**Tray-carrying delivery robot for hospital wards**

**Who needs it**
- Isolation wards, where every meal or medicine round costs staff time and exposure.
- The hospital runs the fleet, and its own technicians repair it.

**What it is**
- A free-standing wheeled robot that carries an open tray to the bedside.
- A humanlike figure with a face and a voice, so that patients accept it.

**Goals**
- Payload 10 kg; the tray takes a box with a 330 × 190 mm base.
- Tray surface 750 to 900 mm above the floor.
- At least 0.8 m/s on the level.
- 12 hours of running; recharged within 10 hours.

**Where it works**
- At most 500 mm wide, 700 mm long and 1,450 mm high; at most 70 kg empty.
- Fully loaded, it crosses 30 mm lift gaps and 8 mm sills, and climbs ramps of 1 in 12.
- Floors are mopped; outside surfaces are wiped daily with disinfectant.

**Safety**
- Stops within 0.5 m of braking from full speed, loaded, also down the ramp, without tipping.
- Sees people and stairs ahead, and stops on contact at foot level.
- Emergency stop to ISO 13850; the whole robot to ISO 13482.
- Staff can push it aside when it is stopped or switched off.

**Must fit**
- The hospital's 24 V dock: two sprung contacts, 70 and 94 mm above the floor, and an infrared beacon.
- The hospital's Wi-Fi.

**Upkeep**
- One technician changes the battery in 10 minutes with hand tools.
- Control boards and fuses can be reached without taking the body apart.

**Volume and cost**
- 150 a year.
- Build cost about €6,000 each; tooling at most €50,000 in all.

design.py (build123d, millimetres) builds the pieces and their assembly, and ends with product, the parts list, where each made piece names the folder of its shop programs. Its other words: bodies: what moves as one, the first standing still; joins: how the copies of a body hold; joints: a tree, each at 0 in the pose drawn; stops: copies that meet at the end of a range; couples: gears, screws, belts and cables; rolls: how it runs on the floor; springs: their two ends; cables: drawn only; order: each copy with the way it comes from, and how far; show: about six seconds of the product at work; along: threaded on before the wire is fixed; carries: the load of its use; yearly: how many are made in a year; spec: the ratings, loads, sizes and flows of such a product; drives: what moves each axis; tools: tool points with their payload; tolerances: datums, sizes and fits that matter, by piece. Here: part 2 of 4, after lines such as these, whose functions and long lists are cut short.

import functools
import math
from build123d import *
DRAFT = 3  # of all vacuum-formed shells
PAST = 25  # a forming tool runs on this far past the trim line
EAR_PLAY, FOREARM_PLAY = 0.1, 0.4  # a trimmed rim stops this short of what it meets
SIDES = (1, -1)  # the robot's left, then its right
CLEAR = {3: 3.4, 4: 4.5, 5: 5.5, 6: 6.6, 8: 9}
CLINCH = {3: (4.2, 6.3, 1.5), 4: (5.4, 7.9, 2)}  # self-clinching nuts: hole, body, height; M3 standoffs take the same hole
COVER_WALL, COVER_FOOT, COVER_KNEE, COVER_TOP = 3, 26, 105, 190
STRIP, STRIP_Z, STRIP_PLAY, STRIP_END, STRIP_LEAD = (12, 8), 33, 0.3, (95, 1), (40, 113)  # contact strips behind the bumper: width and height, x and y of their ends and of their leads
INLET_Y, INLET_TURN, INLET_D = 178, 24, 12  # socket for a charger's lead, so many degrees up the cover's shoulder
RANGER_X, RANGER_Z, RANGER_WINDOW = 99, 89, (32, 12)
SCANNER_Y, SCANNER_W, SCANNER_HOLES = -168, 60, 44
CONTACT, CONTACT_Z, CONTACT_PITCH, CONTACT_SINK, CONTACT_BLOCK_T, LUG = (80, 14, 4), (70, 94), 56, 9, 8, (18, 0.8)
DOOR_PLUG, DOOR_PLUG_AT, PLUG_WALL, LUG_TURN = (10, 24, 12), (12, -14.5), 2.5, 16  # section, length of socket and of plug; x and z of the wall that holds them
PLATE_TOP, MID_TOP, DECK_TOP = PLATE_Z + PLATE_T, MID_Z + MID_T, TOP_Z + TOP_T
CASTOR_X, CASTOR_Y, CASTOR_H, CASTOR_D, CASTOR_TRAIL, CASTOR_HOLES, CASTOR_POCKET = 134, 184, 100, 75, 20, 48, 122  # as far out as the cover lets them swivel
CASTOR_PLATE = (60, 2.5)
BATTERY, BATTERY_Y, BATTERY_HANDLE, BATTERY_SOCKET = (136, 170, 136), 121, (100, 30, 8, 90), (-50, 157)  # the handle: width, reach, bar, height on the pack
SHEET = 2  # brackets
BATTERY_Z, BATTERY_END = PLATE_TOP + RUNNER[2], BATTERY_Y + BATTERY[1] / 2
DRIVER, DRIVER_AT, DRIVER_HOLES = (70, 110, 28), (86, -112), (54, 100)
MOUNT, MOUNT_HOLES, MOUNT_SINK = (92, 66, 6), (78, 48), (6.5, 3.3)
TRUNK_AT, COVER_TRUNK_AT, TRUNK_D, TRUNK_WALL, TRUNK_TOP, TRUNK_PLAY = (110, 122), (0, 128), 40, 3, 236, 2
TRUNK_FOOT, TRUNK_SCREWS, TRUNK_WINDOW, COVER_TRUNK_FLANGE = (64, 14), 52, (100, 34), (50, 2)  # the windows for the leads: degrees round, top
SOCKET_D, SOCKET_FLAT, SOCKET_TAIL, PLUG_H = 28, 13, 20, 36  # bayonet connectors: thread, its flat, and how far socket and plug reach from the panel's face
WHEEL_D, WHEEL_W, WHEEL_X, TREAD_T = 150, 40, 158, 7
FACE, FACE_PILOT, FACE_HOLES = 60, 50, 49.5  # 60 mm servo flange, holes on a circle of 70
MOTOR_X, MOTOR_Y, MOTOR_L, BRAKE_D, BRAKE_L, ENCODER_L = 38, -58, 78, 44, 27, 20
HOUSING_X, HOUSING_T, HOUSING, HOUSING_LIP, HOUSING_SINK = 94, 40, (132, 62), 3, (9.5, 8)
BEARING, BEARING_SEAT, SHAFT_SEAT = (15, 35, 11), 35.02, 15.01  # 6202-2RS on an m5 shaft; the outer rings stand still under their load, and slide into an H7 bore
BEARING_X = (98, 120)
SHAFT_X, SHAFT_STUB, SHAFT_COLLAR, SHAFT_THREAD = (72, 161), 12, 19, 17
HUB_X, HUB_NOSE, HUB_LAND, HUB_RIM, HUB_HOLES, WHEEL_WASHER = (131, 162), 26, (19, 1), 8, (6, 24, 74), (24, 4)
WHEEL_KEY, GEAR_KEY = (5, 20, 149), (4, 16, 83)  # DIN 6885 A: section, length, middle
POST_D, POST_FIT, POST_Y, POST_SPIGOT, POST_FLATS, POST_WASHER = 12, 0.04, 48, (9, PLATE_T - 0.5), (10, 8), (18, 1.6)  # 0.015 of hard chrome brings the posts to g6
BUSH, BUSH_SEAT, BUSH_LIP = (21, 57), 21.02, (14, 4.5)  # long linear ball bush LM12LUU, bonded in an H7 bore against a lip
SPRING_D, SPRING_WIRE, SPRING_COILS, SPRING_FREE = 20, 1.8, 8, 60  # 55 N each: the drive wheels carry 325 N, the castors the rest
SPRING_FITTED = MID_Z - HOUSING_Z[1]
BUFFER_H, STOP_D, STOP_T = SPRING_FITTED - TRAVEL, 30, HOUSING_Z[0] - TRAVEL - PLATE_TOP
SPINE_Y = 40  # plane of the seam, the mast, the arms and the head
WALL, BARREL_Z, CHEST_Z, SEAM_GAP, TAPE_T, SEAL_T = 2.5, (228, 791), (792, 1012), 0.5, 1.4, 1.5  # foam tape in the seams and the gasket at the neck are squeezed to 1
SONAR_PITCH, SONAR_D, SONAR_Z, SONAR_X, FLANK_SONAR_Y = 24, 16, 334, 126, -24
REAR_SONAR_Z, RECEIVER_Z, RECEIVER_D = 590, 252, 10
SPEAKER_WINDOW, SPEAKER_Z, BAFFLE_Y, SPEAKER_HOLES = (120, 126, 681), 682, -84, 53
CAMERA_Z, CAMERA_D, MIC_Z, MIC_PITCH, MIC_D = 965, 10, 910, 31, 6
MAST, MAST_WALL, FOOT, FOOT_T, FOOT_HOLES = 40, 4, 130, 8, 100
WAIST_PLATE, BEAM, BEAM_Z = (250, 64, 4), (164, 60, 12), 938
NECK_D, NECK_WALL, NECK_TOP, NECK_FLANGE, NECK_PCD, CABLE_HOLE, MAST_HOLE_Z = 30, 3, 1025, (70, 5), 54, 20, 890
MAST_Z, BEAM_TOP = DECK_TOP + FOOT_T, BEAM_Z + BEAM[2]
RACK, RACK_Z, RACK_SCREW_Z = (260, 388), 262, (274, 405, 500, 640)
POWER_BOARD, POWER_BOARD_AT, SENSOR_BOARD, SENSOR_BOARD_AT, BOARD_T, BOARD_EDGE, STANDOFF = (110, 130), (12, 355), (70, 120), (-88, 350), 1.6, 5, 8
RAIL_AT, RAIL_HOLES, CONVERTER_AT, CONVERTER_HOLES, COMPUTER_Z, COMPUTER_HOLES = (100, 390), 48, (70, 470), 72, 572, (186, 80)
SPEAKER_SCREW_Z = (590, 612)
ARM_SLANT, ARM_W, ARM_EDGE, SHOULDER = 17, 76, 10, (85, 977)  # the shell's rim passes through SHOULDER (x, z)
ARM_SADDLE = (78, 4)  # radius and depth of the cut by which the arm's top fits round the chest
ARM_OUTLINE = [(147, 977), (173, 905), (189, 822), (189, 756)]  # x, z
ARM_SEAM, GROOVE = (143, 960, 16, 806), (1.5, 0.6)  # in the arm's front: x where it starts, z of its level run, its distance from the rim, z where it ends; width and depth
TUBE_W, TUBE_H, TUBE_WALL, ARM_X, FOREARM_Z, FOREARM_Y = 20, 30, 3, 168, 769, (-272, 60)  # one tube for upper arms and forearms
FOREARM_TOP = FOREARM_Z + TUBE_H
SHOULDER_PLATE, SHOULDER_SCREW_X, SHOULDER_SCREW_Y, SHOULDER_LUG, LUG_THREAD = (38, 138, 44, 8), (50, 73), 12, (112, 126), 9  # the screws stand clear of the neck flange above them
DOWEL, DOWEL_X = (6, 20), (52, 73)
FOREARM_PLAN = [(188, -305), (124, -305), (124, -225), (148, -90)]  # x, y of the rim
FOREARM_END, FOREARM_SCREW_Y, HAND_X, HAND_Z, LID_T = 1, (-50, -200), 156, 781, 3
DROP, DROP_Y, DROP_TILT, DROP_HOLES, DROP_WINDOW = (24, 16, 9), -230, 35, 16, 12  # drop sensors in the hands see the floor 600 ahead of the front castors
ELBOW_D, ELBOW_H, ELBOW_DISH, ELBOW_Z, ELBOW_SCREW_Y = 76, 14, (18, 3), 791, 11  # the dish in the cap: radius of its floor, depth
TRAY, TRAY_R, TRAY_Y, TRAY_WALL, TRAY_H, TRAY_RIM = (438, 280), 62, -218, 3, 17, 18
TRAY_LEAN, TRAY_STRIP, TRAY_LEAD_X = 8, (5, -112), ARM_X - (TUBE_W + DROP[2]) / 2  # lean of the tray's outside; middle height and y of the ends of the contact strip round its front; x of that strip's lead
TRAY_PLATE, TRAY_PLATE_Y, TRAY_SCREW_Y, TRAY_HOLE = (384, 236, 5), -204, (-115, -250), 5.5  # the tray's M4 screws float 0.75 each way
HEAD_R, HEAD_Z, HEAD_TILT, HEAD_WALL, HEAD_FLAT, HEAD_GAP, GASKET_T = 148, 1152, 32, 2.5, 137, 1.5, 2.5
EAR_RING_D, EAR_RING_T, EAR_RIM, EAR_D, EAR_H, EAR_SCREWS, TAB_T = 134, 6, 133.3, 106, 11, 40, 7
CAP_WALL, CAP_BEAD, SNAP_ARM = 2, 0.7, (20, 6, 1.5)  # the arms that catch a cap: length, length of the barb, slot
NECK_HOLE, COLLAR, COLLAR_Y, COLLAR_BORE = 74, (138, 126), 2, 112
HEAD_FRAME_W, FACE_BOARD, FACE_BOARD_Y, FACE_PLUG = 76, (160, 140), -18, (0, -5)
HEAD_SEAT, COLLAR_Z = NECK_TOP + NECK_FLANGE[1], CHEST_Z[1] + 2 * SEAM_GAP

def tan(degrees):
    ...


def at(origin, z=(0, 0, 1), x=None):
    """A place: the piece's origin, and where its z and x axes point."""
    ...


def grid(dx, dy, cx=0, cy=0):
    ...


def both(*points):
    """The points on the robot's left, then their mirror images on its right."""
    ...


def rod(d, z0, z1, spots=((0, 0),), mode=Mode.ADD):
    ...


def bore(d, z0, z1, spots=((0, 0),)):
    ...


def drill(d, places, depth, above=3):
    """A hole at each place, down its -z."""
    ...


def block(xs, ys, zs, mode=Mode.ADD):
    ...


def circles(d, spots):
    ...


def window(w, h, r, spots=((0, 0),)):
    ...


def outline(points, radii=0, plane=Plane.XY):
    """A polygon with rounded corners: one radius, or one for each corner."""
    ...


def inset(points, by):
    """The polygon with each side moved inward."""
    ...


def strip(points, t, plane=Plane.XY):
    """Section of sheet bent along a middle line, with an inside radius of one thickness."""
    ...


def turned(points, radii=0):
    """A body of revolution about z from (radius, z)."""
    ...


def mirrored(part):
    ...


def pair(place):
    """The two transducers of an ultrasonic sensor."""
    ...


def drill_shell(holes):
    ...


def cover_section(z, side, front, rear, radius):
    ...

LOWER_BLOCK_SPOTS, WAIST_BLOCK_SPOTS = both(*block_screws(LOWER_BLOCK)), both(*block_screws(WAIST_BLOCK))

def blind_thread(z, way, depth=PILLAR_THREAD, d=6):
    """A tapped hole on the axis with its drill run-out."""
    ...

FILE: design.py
def make_scanner_mount():
    with BuildPart() as mount:
        with BuildSketch():
            RectangleRounded(*MOUNT[:2], 6)
            circles(CLEAR[4], grid(*MOUNT_HOLES))
            circles(CLEAR[3], grid(SCANNER_HOLES, SCANNER_HOLES))
        extrude(amount=MOUNT[2])
        bore(MOUNT_SINK[0], 0, MOUNT_SINK[1], grid(SCANNER_HOLES, SCANNER_HOLES))
    return mount.part


def socket_section(play=0):
    """A socket's thread, with the flat that clocks it."""
    with BuildSketch() as sketch:
        Circle(SOCKET_D / 2 + play)
        with Locations((0, SOCKET_FLAT + play)):
            Rectangle(SOCKET_D, SOCKET_D, align=(Align.CENTER, Align.MIN), mode=Mode.SUBTRACT)
    return sketch.sketch


def sleeve_on(foot, t, height):
    """A sleeve on a foot; its closed top is the panel for a socket."""
    with BuildPart() as sleeve:
        extrude(foot, t)
        rod(TRUNK_D, 0, height)
        bore(TRUNK_D - 2 * TRUNK_WALL, 0, height - TRUNK_WALL)
        extrude(socket_section(0.3), height, dir=(0, 0, 1), mode=Mode.SUBTRACT)
    return sleeve.part


def make_trunk_sleeve():
    """Stands on the middle deck and holds a socket up through the cover and the top deck, which lift off over it."""
    with BuildSketch() as foot:
        SlotOverall(*TRUNK_FOOT)
        circles(CLEAR[4], both((TRUNK_SCREWS / 2, 0)))
    with BuildPart() as sleeve:
        add(sleeve_on(foot.sketch, TRUNK_WALL, TRUNK_TOP - MID_TOP))
        arc, top = TRUNK_WINDOW
        through_wall = [(TRUNK_D / 4, TRUNK_WALL), (TRUNK_D, TRUNK_WALL), (TRUNK_D, top), (TRUNK_D / 4, top)]
        for s in SIDES:
            revolve(outline(through_wall, 0, Plane.XZ.rotated((0, 0, s * 90 - arc / 2))), Axis.Z, arc, mode=Mode.SUBTRACT)
    return sleeve.part


COVER_TRUNK_Z = COVER_TOP - COVER_WALL - COVER_TRUNK_FLANGE[1]


def make_cover_sleeve():
    """Bonded into the cover from below; its socket takes the leads of the rangers, the strips and the charger inlet."""
    with BuildSketch() as flange:
        Circle(COVER_TRUNK_FLANGE[0] / 2)
    return sleeve_on(flange.sketch, COVER_TRUNK_FLANGE[1], TRUNK_TOP - COVER_TRUNK_Z)


# ---------------------------------------------------------------- drive modules; z is the axle, measured from the robot's middle
def housing_outline():
    with BuildSketch() as sketch:
        RectangleRounded(*HOUSING, 3)
    return sketch.sketch


def make_bearing_housing():
    """The gearbox's spigot enters the bearing bore and shuts the bearings in."""
    with BuildPart() as housing:
        extrude(housing_outline(), HOUSING_T, dir=(0, 0, 1))
        r = BEARING_SEAT / 2
        add(turned([(0, 0), (r + 0.6, 0), (r, 0.6), (r, HOUSING_T - HOUSING_LIP), (r - 3.5, HOUSING_T - HOUSING_LIP), (r - 3.5, HOUSING_T), (0, HOUSING_T)]), mode=Mode.SUBTRACT)
        bore(CLEAR[5], 0, HOUSING_T, grid(FACE_HOLES, FACE_HOLES))
        bore(HOUSING_SINK[0], HOUSING_T - HOUSING_SINK[1], HOUSING_T, grid(FACE_HOLES, FACE_HOLES))
        r, lip, seat = BUSH_SEAT / 2, BUSH_LIP[0] / 2, HOUSING[1] - BUSH_LIP[1]
        with Locations(*[at((s * POST_Y, -HOUSING[1] / 2, HOUSING_T / 2), (0, 1, 0)) for s in SIDES]):
            add(turned([(0, 0), (r + 0.6, 0), (r, 0.6), (r, seat), (lip, seat), (lip, HOUSING[1]), (0, HOUSING[1])]), mode=Mode.SUBTRACT)
    return housing.part


CIRCLIP_GROOVE = (14.3, BEARING_X[0] - 1.1, BEARING_X[0])  # DIN 471, 15 x 1
KEYWAY_DEPTH = {5: 3, 4: 2.5}


def shaft_profile():
    """Radius and z, from the gearbox end to the wheel end."""
    stub, seat, collar, fit = SHAFT_STUB / 2 - 0.01, SHAFT_SEAT / 2, SHAFT_COLLAR / 2, BEARING[0] / 2 - 0.015
    return [(stub - 0.6, SHAFT_X[0]), (stub, SHAFT_X[0] + 0.6), (stub, HOUSING_X), (seat - 0.5, HOUSING_X), (seat, HOUSING_X + 0.5), (seat, BEARING_X[0] + BEARING[2]),
            (collar, BEARING_X[0] + BEARING[2]), (collar, BEARING_X[1]), (seat, BEARING_X[1]), (seat, HUB_X[0] + 0.5), (fit, HUB_X[0] + 1), (fit, SHAFT_X[1] - 0.6), (fit - 0.6, SHAFT_X[1])]


def make_wheel_shaft():
    with BuildPart() as shaft:
        add(turned([(0, SHAFT_X[0]), *shaft_profile(), (0, SHAFT_X[1])]))
        d, z0, z1 = CIRCLIP_GROOVE
        add(turned([(d / 2, z0), (9, z0), (9, z1), (d / 2, z1)]), mode=Mode.SUBTRACT)
        for (b, length, z), d in ((WHEEL_KEY, BEARING[0]), (GEAR_KEY, SHAFT_STUB)):
            with BuildSketch(Plane((0, d / 2 - KEYWAY_DEPTH[b], z), (0, 0, 1), (0, 1, 0))):
                SlotOverall(length, b)
            extrude(amount=b, mode=Mode.SUBTRACT)
        blind_thread(SHAFT_X[1], -1, SHAFT_THREAD)
    return shaft.part


HUB_D = WHEEL_D - 2 * TREAD_T
TREAD_X = (WHEEL_X - WHEEL_W / 2, WHEEL_X + WHEEL_W / 2)
HUB_SPOTS = [tuple(Vector(HUB_HOLES[2] / 2, 0).rotate(Axis.Z, 360 * k / HUB_HOLES[0]))[:2] for k in range(HUB_HOLES[0])]


def hub_outside():
    """Radius and z; the land bears on the bearing's inner ring alone."""
    land, nose, step = HUB_LAND[0] / 2, HUB_NOSE / 2, HUB_X[0] + HUB_LAND[1]
    return [(land, HUB_X[0]), (land, step), (nose, step), (nose, TREAD_X[0]), (HUB_D / 2, TREAD_X[0]), (HUB_D / 2, TREAD_X[1])]


def make_wheel_hub():
    r, seat = HUB_D / 2, BEARING[0] / 2
    with BuildPart() as hub:
        add(turned([(seat + 0.5, HUB_X[0]), *hub_outside(), (r - HUB_RIM, TREAD_X[1]), (r - HUB_RIM, HUB_X[1]), (seat, HUB_X[1]), (seat, HUB_X[0] + 0.5)]))
        bore(HUB_HOLES[1], TREAD_X[0], HUB_X[1], HUB_SPOTS)
        block((0, seat + 2.3), (-WHEEL_KEY[0] / 2, WHEEL_KEY[0] / 2), HUB_X, Mode.SUBTRACT)  # DIN 6885 keyway
    return hub.part


def make_wheel_washer():
    with BuildPart() as washer:
        with BuildSketch():
            Circle(WHEEL_WASHER[0] / 2)
            circles(CLEAR[6], [(0, 0)])
        extrude(amount=WHEEL_WASHER[1])
    return washer.part


def make_wheel_tread():
    return turned([(HUB_D / 2, TREAD_X[0]), (WHEEL_D / 2 - 0.7, TREAD_X[0]), (WHEEL_D / 2, WHEEL_X), (WHEEL_D / 2 - 0.7, TREAD_X[1]), (HUB_D / 2, TREAD_X[1])], [0, 3, 0, 3, 0])


def make_suspension_spring():
    """The room that the fitted coil takes."""
    with BuildPart() as spring:
        rod(SPRING_D, 0, SPRING_FITTED)
        bore(SPRING_D - 2 * SPRING_WIRE, 0, SPRING_FITTED)
    return spring.part


def make_stop_washer():
    with BuildPart() as washer:
        with BuildSketch():
            Circle(STOP_D / 2)
            Circle(POST_D / 2 + 0.1, mode=Mode.SUBTRACT)
        extrude(amount=STOP_T)
    return washer.part


# ---------------------------------------------------------------- mast
def tube(w, h, wall, plane=Plane.XY):
    with BuildSketch(plane) as sketch:
        RectangleRounded(w, h, 1.5 * wall)
        RectangleRounded(w - 2 * wall, h - 2 * wall, wall / 2, mode=Mode.SUBTRACT)
    return sketch.sketch


def mast_holes():
    front, rear = (lambda z, s=s: at((0, s * MAST / 2, z - MAST_Z), (0, s, 0)) for s in (-1, 1))
    return [(4, [rear(z) for z in RACK_SCREW_Z] + [front(z) for z in SPEAKER_SCREW_Z]), (CABLE_HOLE, [front(MAST_HOLE_Z)])]


def make_mast():
    with BuildPart() as mast:
        extrude(tube(MAST, MAST, MAST_WALL), BEAM_Z - MAST_Z)
        for d, places in mast_holes():
            drill(d, places, MAST_WALL + 1)
    return mast.part


def make_mast_foot():
    with BuildPart() as foot:
        with BuildSketch():
            RectangleRounded(FOOT, FOOT, 12)
            circles(8, grid(FOOT_HOLES, FOOT_HOLES))
            circles(CABLE_HOLE, [(0, 0)])
        extrude(amount=FOOT_T)
    return foot.part


def make_waist_plate():
    with BuildPart() as plate:
        with BuildSketch():
            RectangleRounded(*WAIST_PLATE[:2], 8)
            window(MAST + 0.6, MAST + 0.6, 1.5 * MAST_WALL, [(0, 0.3)])  # slides on, and is welded against the mast's front
            circles(4, [(x, y - SPINE_Y) for x, y in WAIST_BLOCK_SPOTS])
        extrude(amount=WAIST_PLATE[2])
    return plate.part


SHOULDER_SPOTS = [(x, s * SHOULDER_SCREW_Y) for x in SHOULDER_SCREW_X for s in SIDES]
DOWEL_SPOTS = [(x, 0) for x in DOWEL_X]
NECK_SPOTS = grid(*[NECK_PCD / math.sqrt(2)] * 2)


def make_shoulder_beam():
    with BuildPart() as beam:
        with BuildSketch():
            RectangleRounded(*BEAM[:2], 10)
            circles(6, both(*SHOULDER_SPOTS))
            circles(DOWEL[0], both(*DOWEL_SPOTS))
            circles(NECK_D - 2 * NECK_WALL, [(0, 0)])
        extrude(amount=BEAM[2])
    return beam.part


def make_neck_tube():
    with BuildPart() as neck:
        rod(NECK_D, 0, NECK_TOP - BEAM_TOP)
        bore(NECK_D - 2 * NECK_WALL, 0, NECK_TOP - BEAM_TOP)
    return neck.part


def make_neck_flange():
    with BuildPart() as flange:
        with BuildSketch():
            Circle(NECK_FLANGE[0] / 2)
            circles(5, NECK_SPOTS)
            circles(NECK_D - 2 * NECK_WALL, [(0, 0)])
        extrude(amount=NECK_FLANGE[1])
    return flange.part


def board_spots(size, centre=(0, 0)):
    return grid(size[0] - 2 * BOARD_EDGE, size[1] - 2 * BOARD_EDGE, *centre)


RACK_BOARD_SPOTS = board_spots(POWER_BOARD, POWER_BOARD_AT) + board_spots(SENSOR_BOARD, SENSOR_BOARD_AT)
RAIL_SPOTS = [(RAIL_AT[0] + s * RAIL_HOLES / 2, RAIL_AT[1]) for s in SIDES]
CONVERTER_SPOTS = [(x + s * CONVERTER_HOLES / 2, z) for x, z in both(CONVERTER_AT) for s in SIDES]
COMPUTER_SPOTS = grid(*COMPUTER_HOLES, 0, COMPUTER_Z)
UNIT_SPOTS = RAIL_SPOTS + CONVERTER_SPOTS + COMPUTER_SPOTS


def make_equipment_plate():
    """Drawn flat: its y is the height above the floor."""
    with BuildPart() as plate:
        with BuildSketch():
            with Locations((0, RACK_Z + RACK[1] / 2)):
                RectangleRounded(*RACK, 10)
            circles(CLEAR[4], [(0, z) for z in RACK_SCREW_Z])
            circles(CLINCH[3][0], RACK_BOARD_SPOTS)
            circles(CLINCH[4][0], UNIT_SPOTS)
        extrude(amount=SHEET)
    return plate.part


SPEAKER_PLACE = at((0, BAFFLE_Y, SPEAKER_Z), (0, -1, 0), (1, 0, 0))
SPEAKER_SCREWS = [SPEAKER_PLACE * Pos(x, y, 0) for x, y in grid(SPEAKER_HOLES, SPEAKER_HOLES)]


def make_speaker_bracket():
    back, front, run = SPINE_Y - MAST / 2 - SHEET / 2, BAFFLE_Y + SHEET / 2, SPEAKER_Z - 50
    with BuildPart() as bracket:
        extrude(strip([(back, SPEAKER_SCREW_Z[0] - 12), (back, run), (front, run), (front, SPEAKER_Z + 40)], SHEET, Plane.YZ), 42, both=True)
        drill(61, [SPEAKER_PLACE], 3)
        drill(CLINCH[3][0], SPEAKER_SCREWS, 3)
        drill(CLEAR[4], [at((0, back, z), (0, -1, 0)) for z in SPEAKER_SCREW_Z], 3)
    return bracket.part


def circuit_board(size, radius=3):
    with BuildPart() as board:
        with BuildSketch():
            RectangleRounded(*size, radius)
            circles(3.2, board_spots(size))
        extrude(amount=BOARD_T)
    return board.part


def make_power_board():
    return circuit_board(POWER_BOARD)


def make_sensor_board():
    return circuit_board(SENSOR_BOARD)


def make_face_board():
    return circuit_board(FACE_BOARD)


# ---------------------------------------------------------------- arms and tray
UPPER_TUBE_L = (BEAM_TOP - FOREARM_TOP) / math.cos(math.radians(ARM_SLANT))
ARM_PLACE = Pos(SHOULDER[0], SPINE_Y, SHOULDER[1]) * Rot(0, 90 - ARM_SLANT, 0)
ELBOW_X = ARM_OUTLINE[-1][0]
ELBOW_SCREWS = [at((ELBOW_X, SPINE_Y + s * ELBOW_SCREW_Y, FOREARM_Z + TUBE_H / 2), (1, 0, 0)) for s in SIDES]
DROP_PLACES = [Pos(s * (ARM_X - TUBE_W / 2), DROP_Y, FOREARM_Z + TUBE_H / 2) * Rot(-DROP_TILT, 0, 0) * at((0, 0, 0), (-s, 0, 0), (0, s, 0)) for s in SIDES]  # each looks along its y
DROP_SCREWS = [p * Pos(s * DROP_HOLES / 2, 0, 0) for p in DROP_PLACES for s in SIDES]
ARM_NOTCH = (ARM_X + TUBE_W / 2 + 1, FOREARM_Z - 1, FOREARM_TOP + 1)  # x of its floor, z from and to


def arm_wall(x, depth=0):
    """A place on the rear wall of the left upper arm, level with the middle of the shoulder plate."""
    u, _, w = (ARM_PLACE.inverse() * Pos(x, SPINE_Y, BEAM_TOP + SHOULDER_PLATE[3] / 2)).position
    return ARM_PLACE * at((u, ARM_W / 2 - w * tan(DRAFT) - depth, w), (0, 1, tan(DRAFT)))


ARM_SCREW = arm_wall(sum(SHOULDER_LUG) / 2)


def lug_holes():
    """In the plate's own coordinates, alike on both sides."""
    seat = Plane(Pos(0, -SPINE_Y, -BEAM_TOP) * ARM_SCREW * Pos(0, 0, -WALL - 0.15))
    return [at((seat.origin.X, s * seat.origin.Y, seat.origin.Z), (seat.z_dir.X, s * seat.z_dir.Y, seat.z_dir.Z)) for s in SIDES]


def make_shoulder_plate():
    """Two lugs fill the top of the arm's shell, which is screwed to the rear one."""
    x0, x1, w, t = SHOULDER_PLATE
    lug = [(x, arm_wall(x, WALL + 0.15).position.Y - SPINE_Y) for x in SHOULDER_LUG]
    half, radii = [(x0, w / 2), (lug[0][0], w / 2), *lug, (lug[1][0], w / 2), (x1, w / 2)], [4, 2, 1.5, 1.5, 2, 4]
    with BuildPart() as plate:
        extrude(outline(half + [(x, -y) for x, y in reversed(half)], radii + radii[::-1]), t, dir=(0, 0, 1))
        bore(CLEAR[6], 0, t, SHOULDER_SPOTS)
        bore(DOWEL[0], 0, t, DOWEL_SPOTS)  # reamed with the beam, while a jig holds both forearms to the tray's holes
        with Locations(*lug_holes()):
            add(turned([(0, 1), (2, 1), (2, -LUG_THREAD), (1.65, -LUG_THREAD), (1.65, -LUG_THREAD - 1.55), (0, -LUG_THREAD - 2.55)]), mode=Mode.SUBTRACT)
    return plate.part


def make_upper_arm_tube():
    with BuildPart() as part:
        extrude(tube(TUBE_W, TUBE_H, TUBE_WALL, Plane.XY.offset(-10)), UPPER_TUBE_L + 20)
        for z, keep in ((0, Keep.TOP), (UPPER_TUBE_L, Keep.BOTTOM)):
            split(bisect_by=Plane((0, 0, z), z_dir=(tan(ARM_SLANT), 0, 1)), keep=keep)
    return part.part


def forearm_tube_holes():
    """The tube lies along y about its own axis; the holes for the elbow and the drop sensor are in both sides, so that it suits either arm."""
    below, above = (lambda y, s=s: at((0, y, s * TUBE_H / 2), (0, 0, s)) for s in (-1, 1))
    elbow = [at((s * TUBE_W / 2, SPINE_Y + k * ELBOW_SCREW_Y, 0), (s, 0, 0)) for s in SIDES for k in SIDES]
    sensor = [Pos(-math.copysign(ARM_X, p.position.X), 0, -FOREARM_Z - TUBE_H / 2) * p for p in DROP_SCREWS]
    return [(3, [below(y) for y in FOREARM_SCREW_Y] + elbow + sensor), (TRAY_HOLE, [above(y) for y in TRAY_SCREW_Y]), (10, [below(y) for y in TRAY_SCREW_Y]), (6, [above(SPINE_Y)])]


def make_forearm_tube():
    with BuildPart() as part:
        extrude(tube(TUBE_W, TUBE_H, TUBE_WALL, Plane.XZ.offset(-FOREARM_Y[1])), FOREARM_Y[1] - FOREARM_Y[0])
        for d, places in forearm_tube_holes():
            drill(d, places, TUBE_WALL + 1)
    return part.part


@functools.cache
def upper_arm_body(depth=0):
    """The left upper arm, less depth: z is the pull, outward from the rim that lies against the chest."""
    local = lambda x, z: tuple((ARM_PLACE.inverse() * Pos(x, SPINE_Y, z)).position)[::2]
    top, *curve, low = (local(*p) for p in ARM_OUTLINE)
    foot = -PAST - depth
    points = [(foot * tan(ARM_SLANT), foot), top, *curve, low, (low[0] + (low[1] - foot) * tan(DRAFT), foot)]
    with BuildPart() as arm:
        extrude(outline(inset(points, depth), [0, 0, 300 - depth, 60 - depth, 0, 0], Plane.XZ), ARM_W, both=True)
        half = lambda z: ARM_W / 2 - z * tan(DRAFT) - depth
        extrude(outline([(s * half(z), z) for s, z in ((1, -40), (1, 80), (-1, 80), (-1, -40))], 0, Plane.YZ), 300, both=True, mode=Mode.INTERSECT)
        fillet([e for e in arm.edges() if e.center().Z > 1 - PAST and not (e.geom_type == GeomType.LINE and abs((e % 0).Y) > 0.9 and top[0] + 20 < e.center().X < low[0] - 5)], ARM_EDGE - depth)
    return arm.part


def upper_arm_holes():
    return [(CLEAR[3], [ARM_PLACE.inverse() * p for p in ELBOW_SCREWS]), (CLEAR[4], [ARM_PLACE.inverse() * ARM_SCREW])]


ARM_FRONT = Plane((0, -ARM_W / 2, 0), (1, 0, 0), (0, -1, tan(DRAFT)))


def arm_seam():
    """The line that parts the shoulder's band and the inner border from the arm's front, on that face."""
    x, top, border, low = ARM_SEAM
    beside_rim = lambda z: (SHOULDER[0] + (SHOULDER[1] - z) * tan(ARM_SLANT) + border / math.cos(math.radians(ARM_SLANT)), z)
    return [Vector(*tuple((ARM_PLACE.inverse() * Pos(x, SPINE_Y, z)).position)[::2]) for x, z in ((x, top), beside_rim(top), beside_rim(low))]


@functools.cache
def make_left_upper_arm():
    with BuildPart() as arm:
        block((-50, 300), (-50, 50), (0, 90))
        add(upper_arm_body(), mode=Mode.INTERSECT)
        add(upper_arm_body(WALL), mode=Mode.SUBTRACT)
        with Locations(ARM_PLACE.inverse()):
            block((ARM_NOTCH[0] - 50, ARM_NOTCH[0]), (SPINE_Y - ARM_W, SPINE_Y), ARM_NOTCH[1:], Mode.SUBTRACT)  # the forearm tube leaves here
        with Locations((0, 0, ARM_SADDLE[1] - ARM_SADDLE[0])):
            Cylinder(ARM_SADDLE[0], 30, rotation=(0, 90, 0), mode=Mode.SUBTRACT)
        with BuildSketch(ARM_FRONT):
            for a, b in zip(arm_seam(), arm_seam()[1:]):
                SlotCenterPoint((a + b) / 2, b, GROOVE[0])
        extrude(amount=GROOVE[1], both=True, mode=Mode.SUBTRACT)
        drill_shell(upper_arm_holes())
    return arm.part


def make_right_upper_arm():
    return mirrored(make_left_upper_arm())


HAND_PLACE = at((HAND_X, FOREARM_PLAN[0][1] + (FOREARM_TOP - HAND_Z) * tan(DRAFT), HAND_Z), (0, -1, -tan(DRAFT)), (1, 0, 0))


@functools.cache
def forearm_body(depth=0):
    """The left forearm and hand, less depth; it runs on past the rim and the elbow."""
    end = FOREARM_END + 50 + depth
    plan = inset(FOREARM_PLAN + [(FOREARM_PLAN[-1][0], end), (FOREARM_PLAN[0][0], end)], depth - PAST * tan(DRAFT))
    with BuildPart() as arm:
        extrude(outline(plan, 0, Plane.XY.offset(FOREARM_TOP + PAST)), PAST + TUBE_H + WALL - depth, dir=(0, 0, -1), taper=DRAFT)
        upright = lambda k: ShapeList(e for e in arm.edges() if abs((e % 0).Z) > 0.9).sort_by_distance((*plan[k], FOREARM_TOP))[0]
        for k, r in enumerate((10 - depth, 10 - depth, 80 - depth, 80 + depth)):
            fillet(upright(k), r)
        fillet(arm.edges().group_by(Axis.Z)[0].filter_by(lambda e: e.center().Y < FOREARM_END + 20), 6 - depth)
    return arm.part


def forearm_holes():
    below = lambda y: at((ARM_X, y, FOREARM_Z - WALL), (0, 0, -1))
    beam = Pos(-(TUBE_W + DROP[2]) / 2, 0, 0) * below(DROP_Y - (TUBE_H + WALL) / 2 * tan(DROP_TILT))
    return [(SONAR_D + 0.25, pair(HAND_PLACE)), (CLEAR[3], [below(y) for y in FOREARM_SCREW_Y]), (12, [below(y) for y in TRAY_SCREW_Y]), (DROP_WINDOW, [beam])]


@functools.cache
def forearm_shell():
    with BuildPart() as arm:
        block((100, 220), (-330, FOREARM_END), (FOREARM_Z - 10, FOREARM_TOP - FOREARM_PLAY))
        add(forearm_body(), mode=Mode.INTERSECT)
        add(forearm_body(WALL), mode=Mode.SUBTRACT)
        drill_shell(forearm_holes())
    return arm.part


def make_left_forearm():
    """The lead of the tray's contact strip enters through a notch in its rim."""
    front = FOREARM_PLAN[0][1]
    with BuildPart() as arm:
        add(forearm_shell())
        block((TRAY_LEAD_X - 3, TRAY_LEAD_X + 3), (front - 5, front + 8), (FOREARM_TOP - 7, FOREARM_TOP), Mode.SUBTRACT)
    return arm.part


def make_right_forearm():
    return mirrored(forearm_shell())


LID_Y = (TRAY_PLATE_Y + TRAY_PLATE[1] / 2 + 1, FOREARM_END)


def make_forearm_lid():
    with BuildPart() as lid:
        with BuildSketch():
            RectangleRounded(FOREARM_PLAN[0][0] - FOREARM_PLAN[-1][0], LID_Y[1] - LID_Y[0], 1.5)
        extrude(amount=LID_T)
    return lid.part


def make_elbow_spacer():
    with BuildPart() as spacer:
        with BuildSketch():
            RectangleRounded(2 * ELBOW_SCREW_Y + 14, 18, 4)
            circles(CLEAR[3], both((ELBOW_SCREW_Y, 0)))
        extrude(amount=ELBOW_X - WALL - ARM_X - TUBE_W / 2)
    return spacer.part


def cap_body(d, h, depth=0, dish=None):
    """A round cap with a crowned face, or a raised ring round a dish, less depth."""
    r, top = d / 2 - depth, h - depth
    side = [(0, 0), (r, 0), (r - (h - 2) * tan(2), top - 1.5)]
    if not dish:
        return turned(side + [(0.4 * r, top), (0, top)], [0, 0, 5 - depth, 150, 0])
    floor, deep = dish[0] + depth * tan(22.5), dish[1]
    return turned(side + [(floor + deep, top), (floor, top - deep), (0, top - deep)], [0, 0, 5 - depth, 3 - depth, 2 + depth, 0])


def cap(d, h, dish=None):
    r = d / 2 - CAP_WALL
    with BuildPart() as part:
        add(cap_body(d, h, 0, dish))
        add(cap_body(d, h, CAP_WALL, dish), mode=Mode.SUBTRACT)
        add(turned([(r + 1, 0), (r, 0), (r - CAP_BEAD, 1.2), (r - CAP_BEAD, 1.6), (r - 0.05, 2.4), (r + 1, 2.4)]))  # snap bead; its back is a ramp, so it strips from the core and pulls off by hand
    return part.part


def spigot(d):
    """Radius of what a cap goes over."""
    return d / 2 - CAP_WALL - CAP_BEAD - 0.15


def barb(d, z):
    """Radius and z of a barb whose spigot begins at z."""
    r = spigot(d)
    return [(r - 0.5, z), (r, z), (r, z + 2.3), (r + 0.65, z + 2.3), (r + 0.65, z + 2.9), (r - 0.45, z + 4), (r - 0.5, z + 4)]


def quarters(profile, d, start, end):
    """Four like parts of a ring, from start to end as measured round the spigot."""
    start, end = (math.degrees(length / spigot(d)) for length in (start, end))
    with BuildPart() as part:
        for k in range(4):
            revolve(outline(profile, 0, Plane.XZ.rotated((0, 0, 90 * k + start))), Axis.Z, end - start)
    return part.part


ARM_RUN, BARB_RUN, TIP_RUN = (0, SNAP_ARM[0] + SNAP_ARM[2]), (SNAP_ARM[0] - SNAP_ARM[1], SNAP_ARM[0]), (SNAP_ARM[0], SNAP_ARM[0] + SNAP_ARM[2])


def make_elbow_cap():
    return cap(ELBOW_D, ELBOW_H, ELBOW_DISH)


def make_elbow_disc():
    """Four curved arms spring in by 0.5 as the cap goes on."""
    r, back = spigot(ELBOW_D), spigot(ELBOW_D) - WALL
    slot = lambda r0, r1: [(r0, 0), (r1, 0), (r1, 4), (r0, 4)]
    with BuildPart() as disc:
        add(turned([(0, 0), (r, 0), (r, 3.5), (r - 0.5, 4), (0, 4)]))
        add(quarters(barb(ELBOW_D, 0), ELBOW_D, *BARB_RUN))
        add(quarters(slot(back - SNAP_ARM[2], back), ELBOW_D, *ARM_RUN), mode=Mode.SUBTRACT)
        add(quarters(slot(back, r + 1), ELBOW_D, *TIP_RUN), mode=Mode.SUBTRACT)
        bore(CLEAR[3], 0, 4, both((ELBOW_SCREW_Y, FOREARM_Z + TUBE_H / 2 - ELBOW_Z)))
    return disc.part


TRAY_SPOTS = [(s * ARM_X, y) for s in SIDES for y in TRAY_SCREW_Y]


def make_tray_plate():
    with BuildPart() as plate:
        with BuildSketch():
            with Locations((0, TRAY_PLATE_Y)):
                RectangleRounded(*TRAY_PLATE[:2], 14)
            window(104, TRAY_PLATE[1] - 70, 16, both((60, TRAY_PLATE_Y)))
            circles(4, TRAY_SPOTS)
        extrude(amount=TRAY_PLATE[2])
    return plate.part


@functools.cache
def tray_body(depth=0):
    """What lies under the tray's upper face, less depth: a dished floor inside a rolled rim."""
    lean, slope = TRAY_LEAN, 40
    section = lambda z, inward: cover_section(z, TRAY[0] / 2 - inward, *[TRAY[1] / 2 - inward] * 2, TRAY_R - inward)
    with BuildPart() as tray:
        extrude(section(-PAST, depth / math.cos(math.radians(lean)) - PAST * tan(lean)), PAST + TRAY_H - depth, taper=lean)
        extrude(section(TRAY_H - depth, TRAY_RIM - depth * tan((90 - slope) / 2)), TRAY_H - TRAY_WALL, dir=(0, 0, -1), taper=slope, mode=Mode.SUBTRACT)
        level = lambda z: tray.edges().filter_by_position(Axis.Z, z - 0.01, z + 0.01)
        fillet(level(TRAY_WALL - depth), 6 + depth)
        fillet(level(TRAY_H - depth), 7 - depth)
    return tray.part


def make_tray():
    with BuildPart() as tray:
        block((-250, 250), (-200, 200), (0, 30))
        add(tray_body(), mode=Mode.INTERSECT)
        add(tray_body(TRAY_WALL), mode=Mode.SUBTRACT)
        drill(6, [at((TRAY_LEAD_X, -TRAY[1] / 2, TRAY_STRIP[0]), (0, -1, 0))], 6)
    return tray.part


def round_tray(low, high, off):
    """A body that follows the tray's outside, and stands off it."""
    reach = lambda size, z: size - z * tan(TRAY_LEAN) + off
    with BuildPart() as part:
        loft([cover_section(z, reach(TRAY[0] / 2, z), *[reach(TRAY[1] / 2, z)] * 2, reach(TRAY_R, z)) for z in (low, high)], ruled=True)
    return part.part


def make_tray_strip():
    """A rubber profile, stuck round the tray's front."""
    low, high = TRAY_STRIP[0] - STRIP[0] / 2, TRAY_STRIP[0] + STRIP[0] / 2
    with BuildPart() as part:
        add(round_tray(low, high, STRIP[1]))
        fillet(part.edges().group_by(Axis.Z)[0] + part.edges().group_by(Axis.Z)[-1], 3)
        add(round_tray(low - 1, high + 1, 0.05), mode=Mode.SUBTRACT)
        block((-250, 250), (-200, TRAY_STRIP[1]), (low - 1, high + 1), Mode.INTERSECT)
    return part.part


# ---------------------------------------------------------------- head
HEAD = Pos(0, SPINE_Y, HEAD_Z)
DOME_PLACE, HEAD_SHELL_PLACE = HEAD * Rot(90 - HEAD_TILT, 0, 0), HEAD * Rot(270 - HEAD_TILT, 0, 0)
EAR_SPOTS = [tuple(Vector(*p).rotate(Axis.Z, -HEAD_TILT))[:2] for p in grid(EAR_SCREWS, EAR_SCREWS)]  # y and z from the ear's middle
HEAD_FRAME_X = HEAD_FLAT - TAB_T
NECK_AXIS = HEAD_SHELL_PLACE.inverse() * HEAD * Rot(180, 0, 0)

def head_half():
    with BuildPart() as half:
        block((EAR_PLAY - HEAD_FLAT, HEAD_FLAT - EAR_PLAY), (-200, 200), (HEAD_GAP / 2, 200))
        Sphere(HEAD_R, mode=Mode.INTERSECT)
        Sphere(HEAD_R - HEAD_WALL, mode=Mode.SUBTRACT)
    return half.part


def make_face_dome():
    return head_half()


def make_head_shell():
    with BuildPart() as shell:
        add(head_half())
        drill(NECK_HOLE, [NECK_AXIS * Pos(0, 0, HEAD_R)], 20)
    return shell.part


def make_head_gasket():
    with BuildPart() as gasket:
        with BuildSketch():
            Circle(HEAD_R - 0.3)
            Circle(HEAD_R - 5, mode=Mode.SUBTRACT)
            Rectangle(2 * HEAD_FRAME_X, 2 * HEAD_R, align=(Align.CENTER, Align.MIN), mode=Mode.INTERSECT)
        extrude(amount=GASKET_T)
    return gasket.part


def make_head_tab():
    """Bonded into a half of the head at the ear; z runs outward from the head's middle."""
    with BuildPart() as tab:
        Sphere(HEAD_R - HEAD_WALL - 0.1)
        block((-80, 80), (HEAD_GAP / 2, 80), (HEAD_FRAME_X, HEAD_FLAT), Mode.INTERSECT)
        bore(CLEAR[4], HEAD_FRAME_X, HEAD_FLAT, both((EAR_SCREWS / 2, EAR_SCREWS / 2)))
    return tab.part


EAR_SPIGOT, EAR_TOP = spigot(EAR_D), HEAD_FLAT + EAR_RING_T


def ear_windows():
    """The slot outside each arm, through which the core also forms the barb."""
    ledge = barb(EAR_D, EAR_TOP)[2][1]
    slot = lambda top: [(EAR_SPIGOT, HEAD_FLAT), (EAR_SPIGOT, top), (EAR_SPIGOT + 1.5 - (top - HEAD_FLAT) * tan(2), top), (EAR_SPIGOT + 1.5, HEAD_FLAT)]
    with BuildPart() as windows:
        add(quarters(slot(EAR_TOP), EAR_D, *ARM_RUN))
        add(quarters(slot(ledge), EAR_D, *BARB_RUN))
    return windows.part


def ear_ring_body():
    """The ring's outside: a crowned bezel round a spigot, with a sunk floor. Slots free four curved arms of the spigot."""
    r, inner, floor = EAR_RING_D / 2, EAR_D / 2 - 2 * CAP_WALL - 1, HEAD_FLAT + WALL
    with BuildPart() as body:
        add(turned([(0, EAR_RIM), (r, EAR_RIM), (r - 0.05, EAR_RIM + 1.5), (r - 8, EAR_TOP), (EAR_SPIGOT, EAR_TOP), (EAR_SPIGOT - 0.1, EAR_TOP + 4), (inner + 0.2, EAR_TOP + 4), (inner, floor), (0, floor)],
                   [0, 0, 0, 6, 0, 0, 0, 1, 0]))
        add(quarters([(inner - 1.3, HEAD_FLAT), (inner - 0.07, HEAD_FLAT), (inner + 0.04, floor + 1.5), (inner - 1.45, floor + 1.5)], EAR_D, *ARM_RUN), mode=Mode.SUBTRACT)
        add(quarters([(inner - 1, HEAD_FLAT), (EAR_SPIGOT + 0.3, HEAD_FLAT), (EAR_SPIGOT + 0.5, EAR_TOP + 4), (inner - 1, EAR_TOP + 4)], EAR_D, *TIP_RUN), mode=Mode.SUBTRACT)
    return body.part


def make_ear_ring():
    r, under, foot = EAR_RING_D / 2, EAR_TOP - WALL, EAR_D / 2 - CAP_WALL - 1
    with BuildPart() as ring:
        add(ear_ring_body())
        add(quarters(barb(EAR_D, EAR_TOP), EAR_D, *BARB_RUN))
        add(ear_windows(), mode=Mode.SUBTRACT)
        add(turned([(0, EAR_RIM), (r - 2, EAR_RIM), (r - 9.2, under), (foot + 0.2, under), (foot, HEAD_FLAT), (0, HEAD_FLAT)], [0, 0, 3.5, 1, 0, 0]), mode=Mode.SUBTRACT)
        bore(CLEAR[4], HEAD_FLAT, HEAD_FLAT + WALL, grid(EAR_SCREWS, EAR_SCREWS))
    return ring.part


def make_ear_cap():
    return cap(EAR_D, EAR_H)


def collar_outline():
    with BuildSketch() as sketch:
        with Locations((0, COLLAR_Y)):
            SlotOverall(*COLLAR)
        Circle(COLLAR_BORE / 2, mode=Mode.SUBTRACT)
    return sketch.sketch


def make_neck_collar():
    """Bonded under the head, it laps the chest's rim all round and presses the neck gasket on it."""
    with BuildPart() as collar:
        extrude(collar_outline(), 12)
        with Locations((0, 0, HEAD_Z - COLLAR_Z)):
            Sphere(HEAD_R + 0.1, mode=Mode.SUBTRACT)
        fillet(collar.faces().filter_by(GeomType.SPHERE)[0].outer_wire().edges(), 0.6)
    return collar.part


def make_neck_gasket():
    with BuildPart() as gasket:
        extrude(collar_outline(), SEAL_T)
    return gasket.part


def make_head_frame():
    x, low = HEAD_FRAME_X - SHEET / 2, HEAD_SEAT + SHEET / 2
    line = [(x, HEAD_Z + 38), (x, HEAD_Z - 40), (40, low)]
    with BuildPart() as frame:
        extrude(strip(line + [(-x, z) for x, z in reversed(line)], SHEET, Plane.XZ), HEAD_FRAME_W / 2, both=True)
        bore(CLEAR[5], HEAD_SEAT, HEAD_SEAT + SHEET, NECK_SPOTS)
        bore(CABLE_HOLE, HEAD_SEAT, HEAD_SEAT + SHEET)
        drill(CLINCH[4][0], [at((s * HEAD_FRAME_X, y, HEAD_Z + z), (s, 0, 0)) for s in SIDES for y, z in EAR_SPOTS], 3)
    return frame.part


FACE_PLACE = at((0, FACE_BOARD_Y, HEAD_Z), (0, -1, 0), (1, 0, 0))
FACE_POSTS = [FACE_PLACE * Pos(x, y, 0) for x, y in board_spots(FACE_BOARD)]


def make_face_bracket():
    low, y = HEAD_SEAT + 1.5 * SHEET, FACE_BOARD_Y + SHEET / 2
    with BuildPart() as bracket:
        extrude(strip([(SPINE_Y + 28, low), (y, low), (y, HEAD_Z - FACE_BOARD[1] / 2 + 5)], SHEET, Plane.YZ), 28, both=True)
        with BuildSketch(Plane(FACE_PLACE)):
            RectangleRounded(FACE_BOARD[0] + 2, FACE_BOARD[1] + 2, 6)
            window(FACE_BOARD[0] - 40, FACE_BOARD[1] - 40, 10)
            circles(CLINCH[3][0], board_spots(FACE_BOARD))
        extrude(amount=-SHEET)
        bore(CLEAR[5], HEAD_SEAT, HEAD_SEAT + 3 * SHEET, [(x, y + SPINE_Y) for x, y in NECK_SPOTS])
        bore(CABLE_HOLE + 1.2, HEAD_SEAT, HEAD_SEAT + 3 * SHEET, [(0, SPINE_Y)])
    return bracket.part


# ---------------------------------------------------------------- bought parts but for the sensors' faces
BUTTON_HEADS = {3: (5.7, 1.65, 2), 4: (7.6, 2.2, 2.5), 5: (9.5, 2.75, 3), 6: (10.5, 3.3, 4), 8: (14, 4.4, 5)}  # ISO 7380: head, height, key
CAP_HEADS = {3: (5.5, 3, 2.5), 4: (7, 4, 3), 5: (8.5, 5, 4), 6: (10, 6, 5)}  # ISO 4762


@functools.cache
def screw(size):
    """A socket screw by its name, such as "ISO7380 M4x8"."""
    standard, thread = size.split(" M")
    d, length = (int(v) for v in thread.split("x"))
    shank = [(0, -length), (0.4 * d, -length), (d / 2, 0.1 * d - length)]
    head, high, key = (CAP_HEADS if standard == "ISO4762" else BUTTON_HEADS)[d]
    if standard == "ISO10642":
        top, points = 0, [(d / 2, -0.62 * d), (1.12 * d, 0), (0, 0)]
    elif standard == "ISO4762":
        top, points = high, [(d / 2, 0), (head / 2, 0), (head / 2, 0.9 * high), (0.45 * head, high), (0, high)]
    else:
        top, points = high, [(d / 2, 0), (head / 2, 0), (head / 2, 0.15 * high), (0.45 * head, 0.45 * high), (0.35 * head, 0.8 * high), (0.24 * head, high), (0, high)]
    with BuildPart() as part:
        add(turned(shank + points))
        with BuildSketch(Plane.XY.offset(top)):
            RegularPolygon(key / 2, 6, major_radius=False)
        extrude(amount=-0.55 * high, mode=Mode.SUBTRACT)
    return part.part


def ring(outer, inner, z0, z1):
    return turned([(inner / 2, z0), (outer / 2, z0), (outer / 2, z1), (inner / 2, z1)])


def make_set_screw():
    with BuildPart() as part:
        add(turned([(0, -6), (1.25, -6), (2, -5.25), (2, 0), (0, 0)]))
        with BuildSketch():
            RegularPolygon(1, 6, major_radius=False)
        extrude(amount=-2.5, mode=Mode.SUBTRACT)
    return part.part


def hex_nut(d, flats, z0, z1):
    with BuildPart() as nut:
        with BuildSketch(Plane.XY.offset(z0)):
            RegularPolygon(flats / 2, 6, major_radius=False)
            Circle(d / 2, mode=Mode.SUBTRACT)
        extrude(amount=z1 - z0)
    return nut.part


def make_contact_lug():
    with BuildPart() as lug:
        with BuildSketch():
            Circle(4)
            Rectangle(LUG[0], 4, align=(Align.MIN, Align.CENTER))
            Circle(4.3 / 2, mode=Mode.SUBTRACT)
        extrude(amount=LUG[1])
        with Locations((LUG[0] - 5, 0, 2.5)):
            Cylinder(2.4, 10, rotation=(0, 90, 0))
    return lug.part


def parallel_key(b, length):
    with BuildPart() as key:
        with BuildSketch():
            SlotOverall(length, b)
        extrude(amount=b)
    return key.part


def make_circlip():
    inner = CIRCLIP_GROOVE[0] / 2
    with BuildPart() as clip:
        with BuildSketch():
            with Locations((0, 0.4)):
                Circle(inner + 1.8)
            with Locations((0, -inner - 0.6)):
                RectangleRounded(10, 5, 1.5)
            Circle(inner, mode=Mode.SUBTRACT)
            Rectangle(3.3, 14, align=(Align.CENTER, Align.MAX), mode=Mode.SUBTRACT)
            circles(1.7, both((3.3, -inner - 1.2)))
        extrude(amount=1)
    return clip.part


def make_guide_bush():
    r, length, inner = BUSH[0] / 2, BUSH[1], POST_D / 2 + 0.02
    return turned([(inner, 0), (r - 0.4, 0), (r, 0.4), (r, length - 0.4), (r - 0.4, length), (inner, length)])  # its ring grooves are left out


def make_dowel():
    r, length = DOWEL[0] / 2, DOWEL[1]
    return turned([(0, 0), (r - 0.6, 0), (r, 0.6), (r, length - 0.6), (r - 0.6, length), (0, length)])


def make_door_socket():
    """It lies along x from the wall that holds it, between its flange and two sprung ears."""
    half, length, back = DOOR_PLUG[0] / 2, DOOR_PLUG[1], -DOOR_PLUG[1] / 3
    side = [(back, half), (-4, half), (-0.05, half + 0.7), (-0.05, half), (PLUG_WALL, half), (PLUG_WALL, half + 2), (PLUG_WALL + 1.5, half + 2), (PLUG_WALL + 1.5, half), (back + length, half)]
    with BuildPart() as socket:
        extrude(outline(side + [(x, -y) for x, y in reversed(side)]), half, both=True)
        block((back + length - 9, back + length), (1 - half, half - 1), (1 - half, half - 1), Mode.SUBTRACT)
    return socket.part


def make_door_plug():
    half, mouth = DOOR_PLUG[0] / 2, 2 * DOOR_PLUG[1] / 3
    with BuildPart() as plug:
        block((mouth, mouth + DOOR_PLUG[2]), (-half, half), (-half, half))
        block((mouth - 8.5, mouth), (1.1 - half, half - 1.1), (1.1 - half, half - 1.1))
        block((mouth - 6, mouth + 8), (-2, 2), (-half - 1.5, -half))  # latch
    return plug.part


def make_trunk_socket():
    """Its flange lies under the panel. The bayonet's pins, the keys and the contacts are not drawn"""
    with BuildPart() as socket:
        rod(SOCKET_D - 2, -SOCKET_TAIL, 18)
        rod(SOCKET_D + 4, -TRUNK_WALL - 2, -TRUNK_WALL)
        extrude(socket_section().moved(Pos(0, 0, -TRUNK_WALL)), TRUNK_WALL + 6, dir=(0, 0, 1))
    return socket.part


def make_trunk_plug():
    r = SOCKET_D / 2
    return turned([(0, 18), (r - 0.9, 18), (r - 0.9, 8), (r + 0.1, 7), (r + 3.5, 7), (r + 3.5, 27), (r, 27), (r, PLUG_H), (0, PLUG_H)], [0, 0, 0, 0, 1, 1, 0, 1, 0])


def make_charger_inlet():
    """With its rubber cap shut."""
    r = INLET_D / 2
    return turned([(0, -14), (r, -14), (r, 0), (r + 1, 0), (r + 1, 2), (r, 2), (r, 8), (0, 8)], [0, 0, 0, 0, 0.5, 0, 2.5, 0])


def make_cable_bush():
    r = CABLE_HOLE / 2
    return turned([(7.5, 1.5), (r + 2, 1.5), (r + 2, 0), (r - 0.15, 0), (r - 0.15, -4.1), (r + 0.5, -4.1), (r - 0.8, -9.5), (7.5, -9.5)], [1, 0, 0, 0, 0, 0, 0, 0.8])  # its barb is four sprung fingers


def clinch_nut(d):
    hole, body, high = CLINCH[d]
    return turned([(d / 2, -0.9), (hole / 2, -0.9), (hole / 2, 0), (body / 2, 0), (body / 2, high), (d / 2, high)])


def make_bump_stop():
    with BuildPart() as stop:
        add(turned([(0, 0), (12.5, 0), (12.5, -3), (9, -BUFFER_H), (0, -BUFFER_H)], [0, 0, 0, 3, 0]))
        rod(6, 0, 8)
    return stop.part


def servo_flange(z0, z1, holes, plane=Plane.XY):
    with BuildSketch(plane.offset(z0)) as sketch:
        RectangleRounded(FACE, FACE, 4)
        circles(holes, grid(FACE_HOLES, FACE_HOLES))
    with BuildPart() as flange:
        extrude(sketch.sketch, z1 - z0)
    return flange.part


GEAR_INPUT = Plane((-MOTOR_Y, 0, MOTOR_X - HOUSING_X), (0, 1, 0), (-1, 0, 0))  # the motor's seat; z runs into the gearbox
CLAMP_SCREW, SET_SCREW = at((7.2, 2, 16), (0, 1, 0)), at((SHAFT_STUB / 2 + 6, 0, 88), (1, 0, 0))  # in the input hub, in the output shaft


def make_gearbox_case():
    middle = MOTOR_X - HOUSING_X
    with BuildPart() as case:
        add(servo_flange(-12, 0, 5))
        rod(BEARING[1] - 0.02, 0, BEARING_X[0] - HOUSING_X - 0.2)
        rod(FACE - 2, middle + FACE / 2, -12)
        with BuildSketch(Plane.XY.offset(middle)):
            RectangleRounded(FACE, FACE, 5)
        extrude(amount=FACE / 2, both=True)
        add(servo_flange(0, 12, 4, GEAR_INPUT))
        with Locations(Location(GEAR_INPUT)):
            rod(54, 12, -MOTOR_Y - FACE / 2)
            bore(FACE_PILOT + 0.04, 0, 3.3)
            bore(24, 0, -MOTOR_Y)
            drill(7, [CLAMP_SCREW], 0, 30)
        with Locations((0, 0, SET_SCREW.position.Z - HOUSING_X)):
            Cylinder(2.5, FACE, rotation=(0, 90, 0), mode=Mode.SUBTRACT)
        bore(28, 0, 4)
        bore(25.2, -10, 0)
        bore(50, -25, -10)
        bore(44, middle - 22, -25)
    return case.part


def make_gearbox_output():
    """Hollow output shaft and planet carrier, down to the bevel stage."""
    with BuildPart() as output:
        add(turned([(0, MOTOR_X - 16), (19, MOTOR_X - 16), (13, MOTOR_X - 10), (5, MOTOR_X - 10), (5, 70), (24, 70), (24, 83), (12.5, 83), (12.5, HOUSING_X - 0.5), (0, HOUSING_X - 0.5)]))
        bore(SHAFT_STUB, SHAFT_X[0] - 1, HOUSING_X)
        block((-GEAR_KEY[0] / 2, GEAR_KEY[0] / 2), (0, SHAFT_STUB / 2 + 1.8), (SHAFT_X[0], HOUSING_X), Mode.SUBTRACT)
        drill(4, [SET_SCREW], 8)
    return output.part


def make_gearbox_input():
    """Clamping hub for the motor shaft, and the bevel pinion."""
    with BuildPart() as hub:
        add(turned([(4, 6), (11.9, 6), (11.9, 27), (5, 27), (5, 40), (9, 40), (5, -MOTOR_Y - 6), (0, -MOTOR_Y - 6), (0, 26), (4, 26)]))
        block((0, 13), (-0.5, 0.5), (5, 23), Mode.SUBTRACT)
        drill(6, [CLAMP_SCREW], 0, 10)
        drill(CLEAR[3], [CLAMP_SCREW], 2)
        drill(3, [CLAMP_SCREW], 14)
    return hub.part


BRAKE_END, ENCODER_END = -MOTOR_L - BRAKE_L, -MOTOR_L - BRAKE_L - ENCODER_L


def make_motor_stator():
    with BuildPart() as stator:
        add(servo_flange(-8, 0, CLEAR[4]))
        rod(FACE_PILOT, 0, 3)
        rod(FACE - 1, -MOTOR_L, -8)
        block((-10, 10), (25, 38), (-60, -40))  # lead outlet
        bore(31, 12 - MOTOR_L, -12)
        bore(8.1, -MOTOR_L, 3)
    return stator.part


def make_motor_rotor():
    with BuildPart() as rotor:
        rod(8, -MOTOR_L, 25)
        rod(30, 16 - MOTOR_L, -16)
        rod(6, ENCODER_END + 4, -MOTOR_L)
    return rotor.part


def make_brake_body():
    return turned([(BRAKE_D / 2, -MOTOR_L), (17, -MOTOR_L), (17, -MOTOR_L - 4.2), (5.8, -MOTOR_L - 4.2), (5.8, BRAKE_END), (BRAKE_D / 2, BRAKE_END)])


def make_brake_disc():
    return turned([(3, -MOTOR_L - 0.1), (16, -MOTOR_L - 0.1), (16, -MOTOR_L - 4.1), (5.2, -MOTOR_L - 4.1), (5.2, -MOTOR_L - 8), (3, -MOTOR_L - 8)])


def make_encoder_housing():
    return turned([(22, BRAKE_END), (17, BRAKE_END), (17, ENCODER_END + 2), (0, ENCODER_END + 2), (0, ENCODER_END), (22, ENCODER_END)], [0, 0, 0, 0, 0, 2])


def make_encoder_disc():
    return turned([(3, BRAKE_END - 3), (6, BRAKE_END - 3), (6, BRAKE_END - 9), (15, BRAKE_END - 9), (15, BRAKE_END - 10), (3, BRAKE_END - 10)])


CASTOR_AXLE = Location((-CASTOR_TRAIL, 0, CASTOR_D / 2 - CASTOR_H), (90, 0, 0))


def make_castor_plate():
    side, t = CASTOR_PLATE
    with BuildPart() as plate:
        with BuildSketch():
            RectangleRounded(side, side, 5)
            circles(6.3, grid(CASTOR_HOLES, CASTOR_HOLES))
        extrude(amount=-t)
        add(turned([(0, -t), (17, -t), (21, -7.6), (5, -7.6), (5, -16.2), (7, -16.2), (4.5, -18), (0, -18)]))  # upper race and king pin
    return plate.part


def make_castor_fork():
    with BuildPart() as fork:
        with BuildSketch(Plane.XZ):
            with Locations(tuple(CASTOR_AXLE.position)[::2]):
                Circle(9)
            with Locations((0, -18)):
                Rectangle(44, 8)
            make_hull()
        extrude(amount=15.2, both=True)
        block((-60, 60), (-13.2, 13.2), (-CASTOR_H, -16), Mode.SUBTRACT)
        add(turned([(0, -14), (23, -14), (21, -8), (0, -8)]))  # lower race
        bore(10.2, -17, 0)
        with Locations(CASTOR_AXLE):
            Cylinder(4, 36)
            rod(12, 15.2, 18)
            rod(12, -18, -15.2)
    return fork.part


def make_castor_wheel():
    half = [(4.1, 13), (11, 13), (11, 4), (27, 4), (28, 12.5), (CASTOR_D / 2, 12.5)]
    with BuildPart() as wheel:
        with Locations(CASTOR_AXLE):
            add(turned(half + [(r, -z) for r, z in reversed(half)], [0] * 5 + [7, 7] + [0] * 5))
    return wheel.part


def flanged_box(flange, body, holes, d):
    """An electronic unit on a mounting flange: (w, l, t) of the flange and of the body."""
    with BuildPart() as unit:
        with BuildSketch():
            RectangleRounded(*flange[:2], 2)
            circles(d, holes)
        extrude(amount=flange[2])
        with BuildSketch():
            RectangleRounded(*body[:2], 2)
        extrude(amount=body[2])
    return unit.part


def make_battery():
    with BuildPart() as battery:
        with BuildSketch():
            RectangleRounded(*BATTERY[:2], 6)
        extrude(amount=BATTERY[2])
        chamfer(battery.edges().group_by(Axis.Z)[-1], 2)
        x, z = BATTERY_SOCKET[0], BATTERY_SOCKET[1] - BATTERY_Z
        block((x, x + 24), (0, BATTERY[1] / 2 + 8), (z - 8, z + 7))  # XT60 socket
        w, reach, bar, z = BATTERY_HANDLE
        with BuildSketch(Plane.XY.offset(z)):
            with Locations((0, BATTERY[1] / 2)):
                RectangleRounded(w, 2 * reach, 1.5 * bar)
                RectangleRounded(w - 2 * bar, 2 * (reach - bar), bar / 2, mode=Mode.SUBTRACT)
        extrude(amount=bar / 2, both=True)
    return battery.part


def make_servo_driver():
    with BuildPart() as driver:
        add(flanged_box((*DRIVER[:2], 3), (DRIVER[0] - 16, DRIVER[1] - 24, DRIVER[2]), grid(*DRIVER_HOLES), CLEAR[4]))
        block((-DRIVER[0] / 2, 0), (-38, 38), (3, 17))  # plug-in terminals
        with Locations((0, 0, DRIVER[2])), GridLocations(7, 0, 6, 1):
            Box(4, DRIVER[1], 10, mode=Mode.SUBTRACT)
    return driver.part


def make_laser_scanner():
    with BuildPart() as scanner:
        with BuildSketch():
            RectangleRounded(SCANNER_W, SCANNER_W, 4)
        extrude(amount=45)
        add(turned([(0, 45), (27, 45), (25, 69), (0, 69)], [0, 0, 3, 0]))
        bore(3, 0, 8, grid(SCANNER_HOLES, SCANNER_HOLES))
    return scanner.part


def make_drop_sensor():
    with BuildPart() as sensor:
        add(pad(*DROP, 1.5))
        bore(3.2, 0, DROP[2], both((DROP_HOLES / 2, 0)))
        with Locations((0, DROP[1] / 2, DROP[2] / 2)):
            Cylinder(3, 2, rotation=(90, 0, 0))  # lens
    return sensor.part


def make_dock_receiver():
    with BuildPart() as receiver:
        rod(RECEIVER_D, -6, -0.3)
        block((-15, 15), (-7, 7), (-16, -6))
    return receiver.part


def make_infrared_ranger():
    with BuildPart() as ranger:
        with BuildSketch(Plane.XY.offset(-0.8)):
            SlotOverall(*(v - 0.4 for v in RANGER_WINDOW))
        extrude(amount=-4)
        block((-20, 20), (-7, 7), (-15, -4.8))
        bore(8, -1.8, 0, both((9, 0)))
    return ranger.part


def make_ultrasonic_sensor():
    with BuildPart() as sensor:
        rod(SONAR_D, -8, -0.4, both((SONAR_PITCH / 2, 0)))
        bore(SONAR_D - 3, -1.4, 0, both((SONAR_PITCH / 2, 0)))
        block((-22, 22), (-9.5, 9.5), (-18, -8))
    return sensor.part


def pad(w, length, t, r):
    with BuildPart() as part:
        with BuildSketch():
            RectangleRounded(w, length, r)
        extrude(amount=t)
    return part.part


def make_camera():
    with BuildPart() as camera:
        rod(CAMERA_D, -13, -0.3)
        bore(CAMERA_D - 4, -1, 0)
        block((-12, 12), (-12, 12), (-17, -13))
    return camera.part


def make_microphone():
    return turned([(0, -0.2), (MIC_D / 2, -0.2), (MIC_D / 2, -2.9), (0, -2.9)])


def make_loudspeaker():
    with BuildPart() as speaker:
        with BuildSketch():
            RectangleRounded(66, 66, 8)
            circles(3.6, grid(SPEAKER_HOLES, SPEAKER_HOLES))
        extrude(amount=1)
        add(turned([(0, 3), (30, 3), (30, -3), (18, -19), (22.5, -19), (22.5, -33), (0, -33)]))
        add(turned([(0, 4), (27, 4), (27, 2), (8, -9), (0, -6)]), mode=Mode.SUBTRACT)
    return speaker.part


def make_computer():
    with BuildPart() as computer:
        add(flanged_box((COMPUTER_HOLES[0] + 12, 104, 2), (170, 110, 45), grid(*COMPUTER_HOLES), CLEAR[4]))
        with Locations((0, 0, 45)), GridLocations(10, 0, 15, 1):
            Box(6, 120, 14, mode=Mode.SUBTRACT)
    return computer.part


def make_antenna():
    return turned([(0, 0), (5, 0), (5, 22), (3.5, 88), (0, 88)], [0, 0, 0, 2, 0])
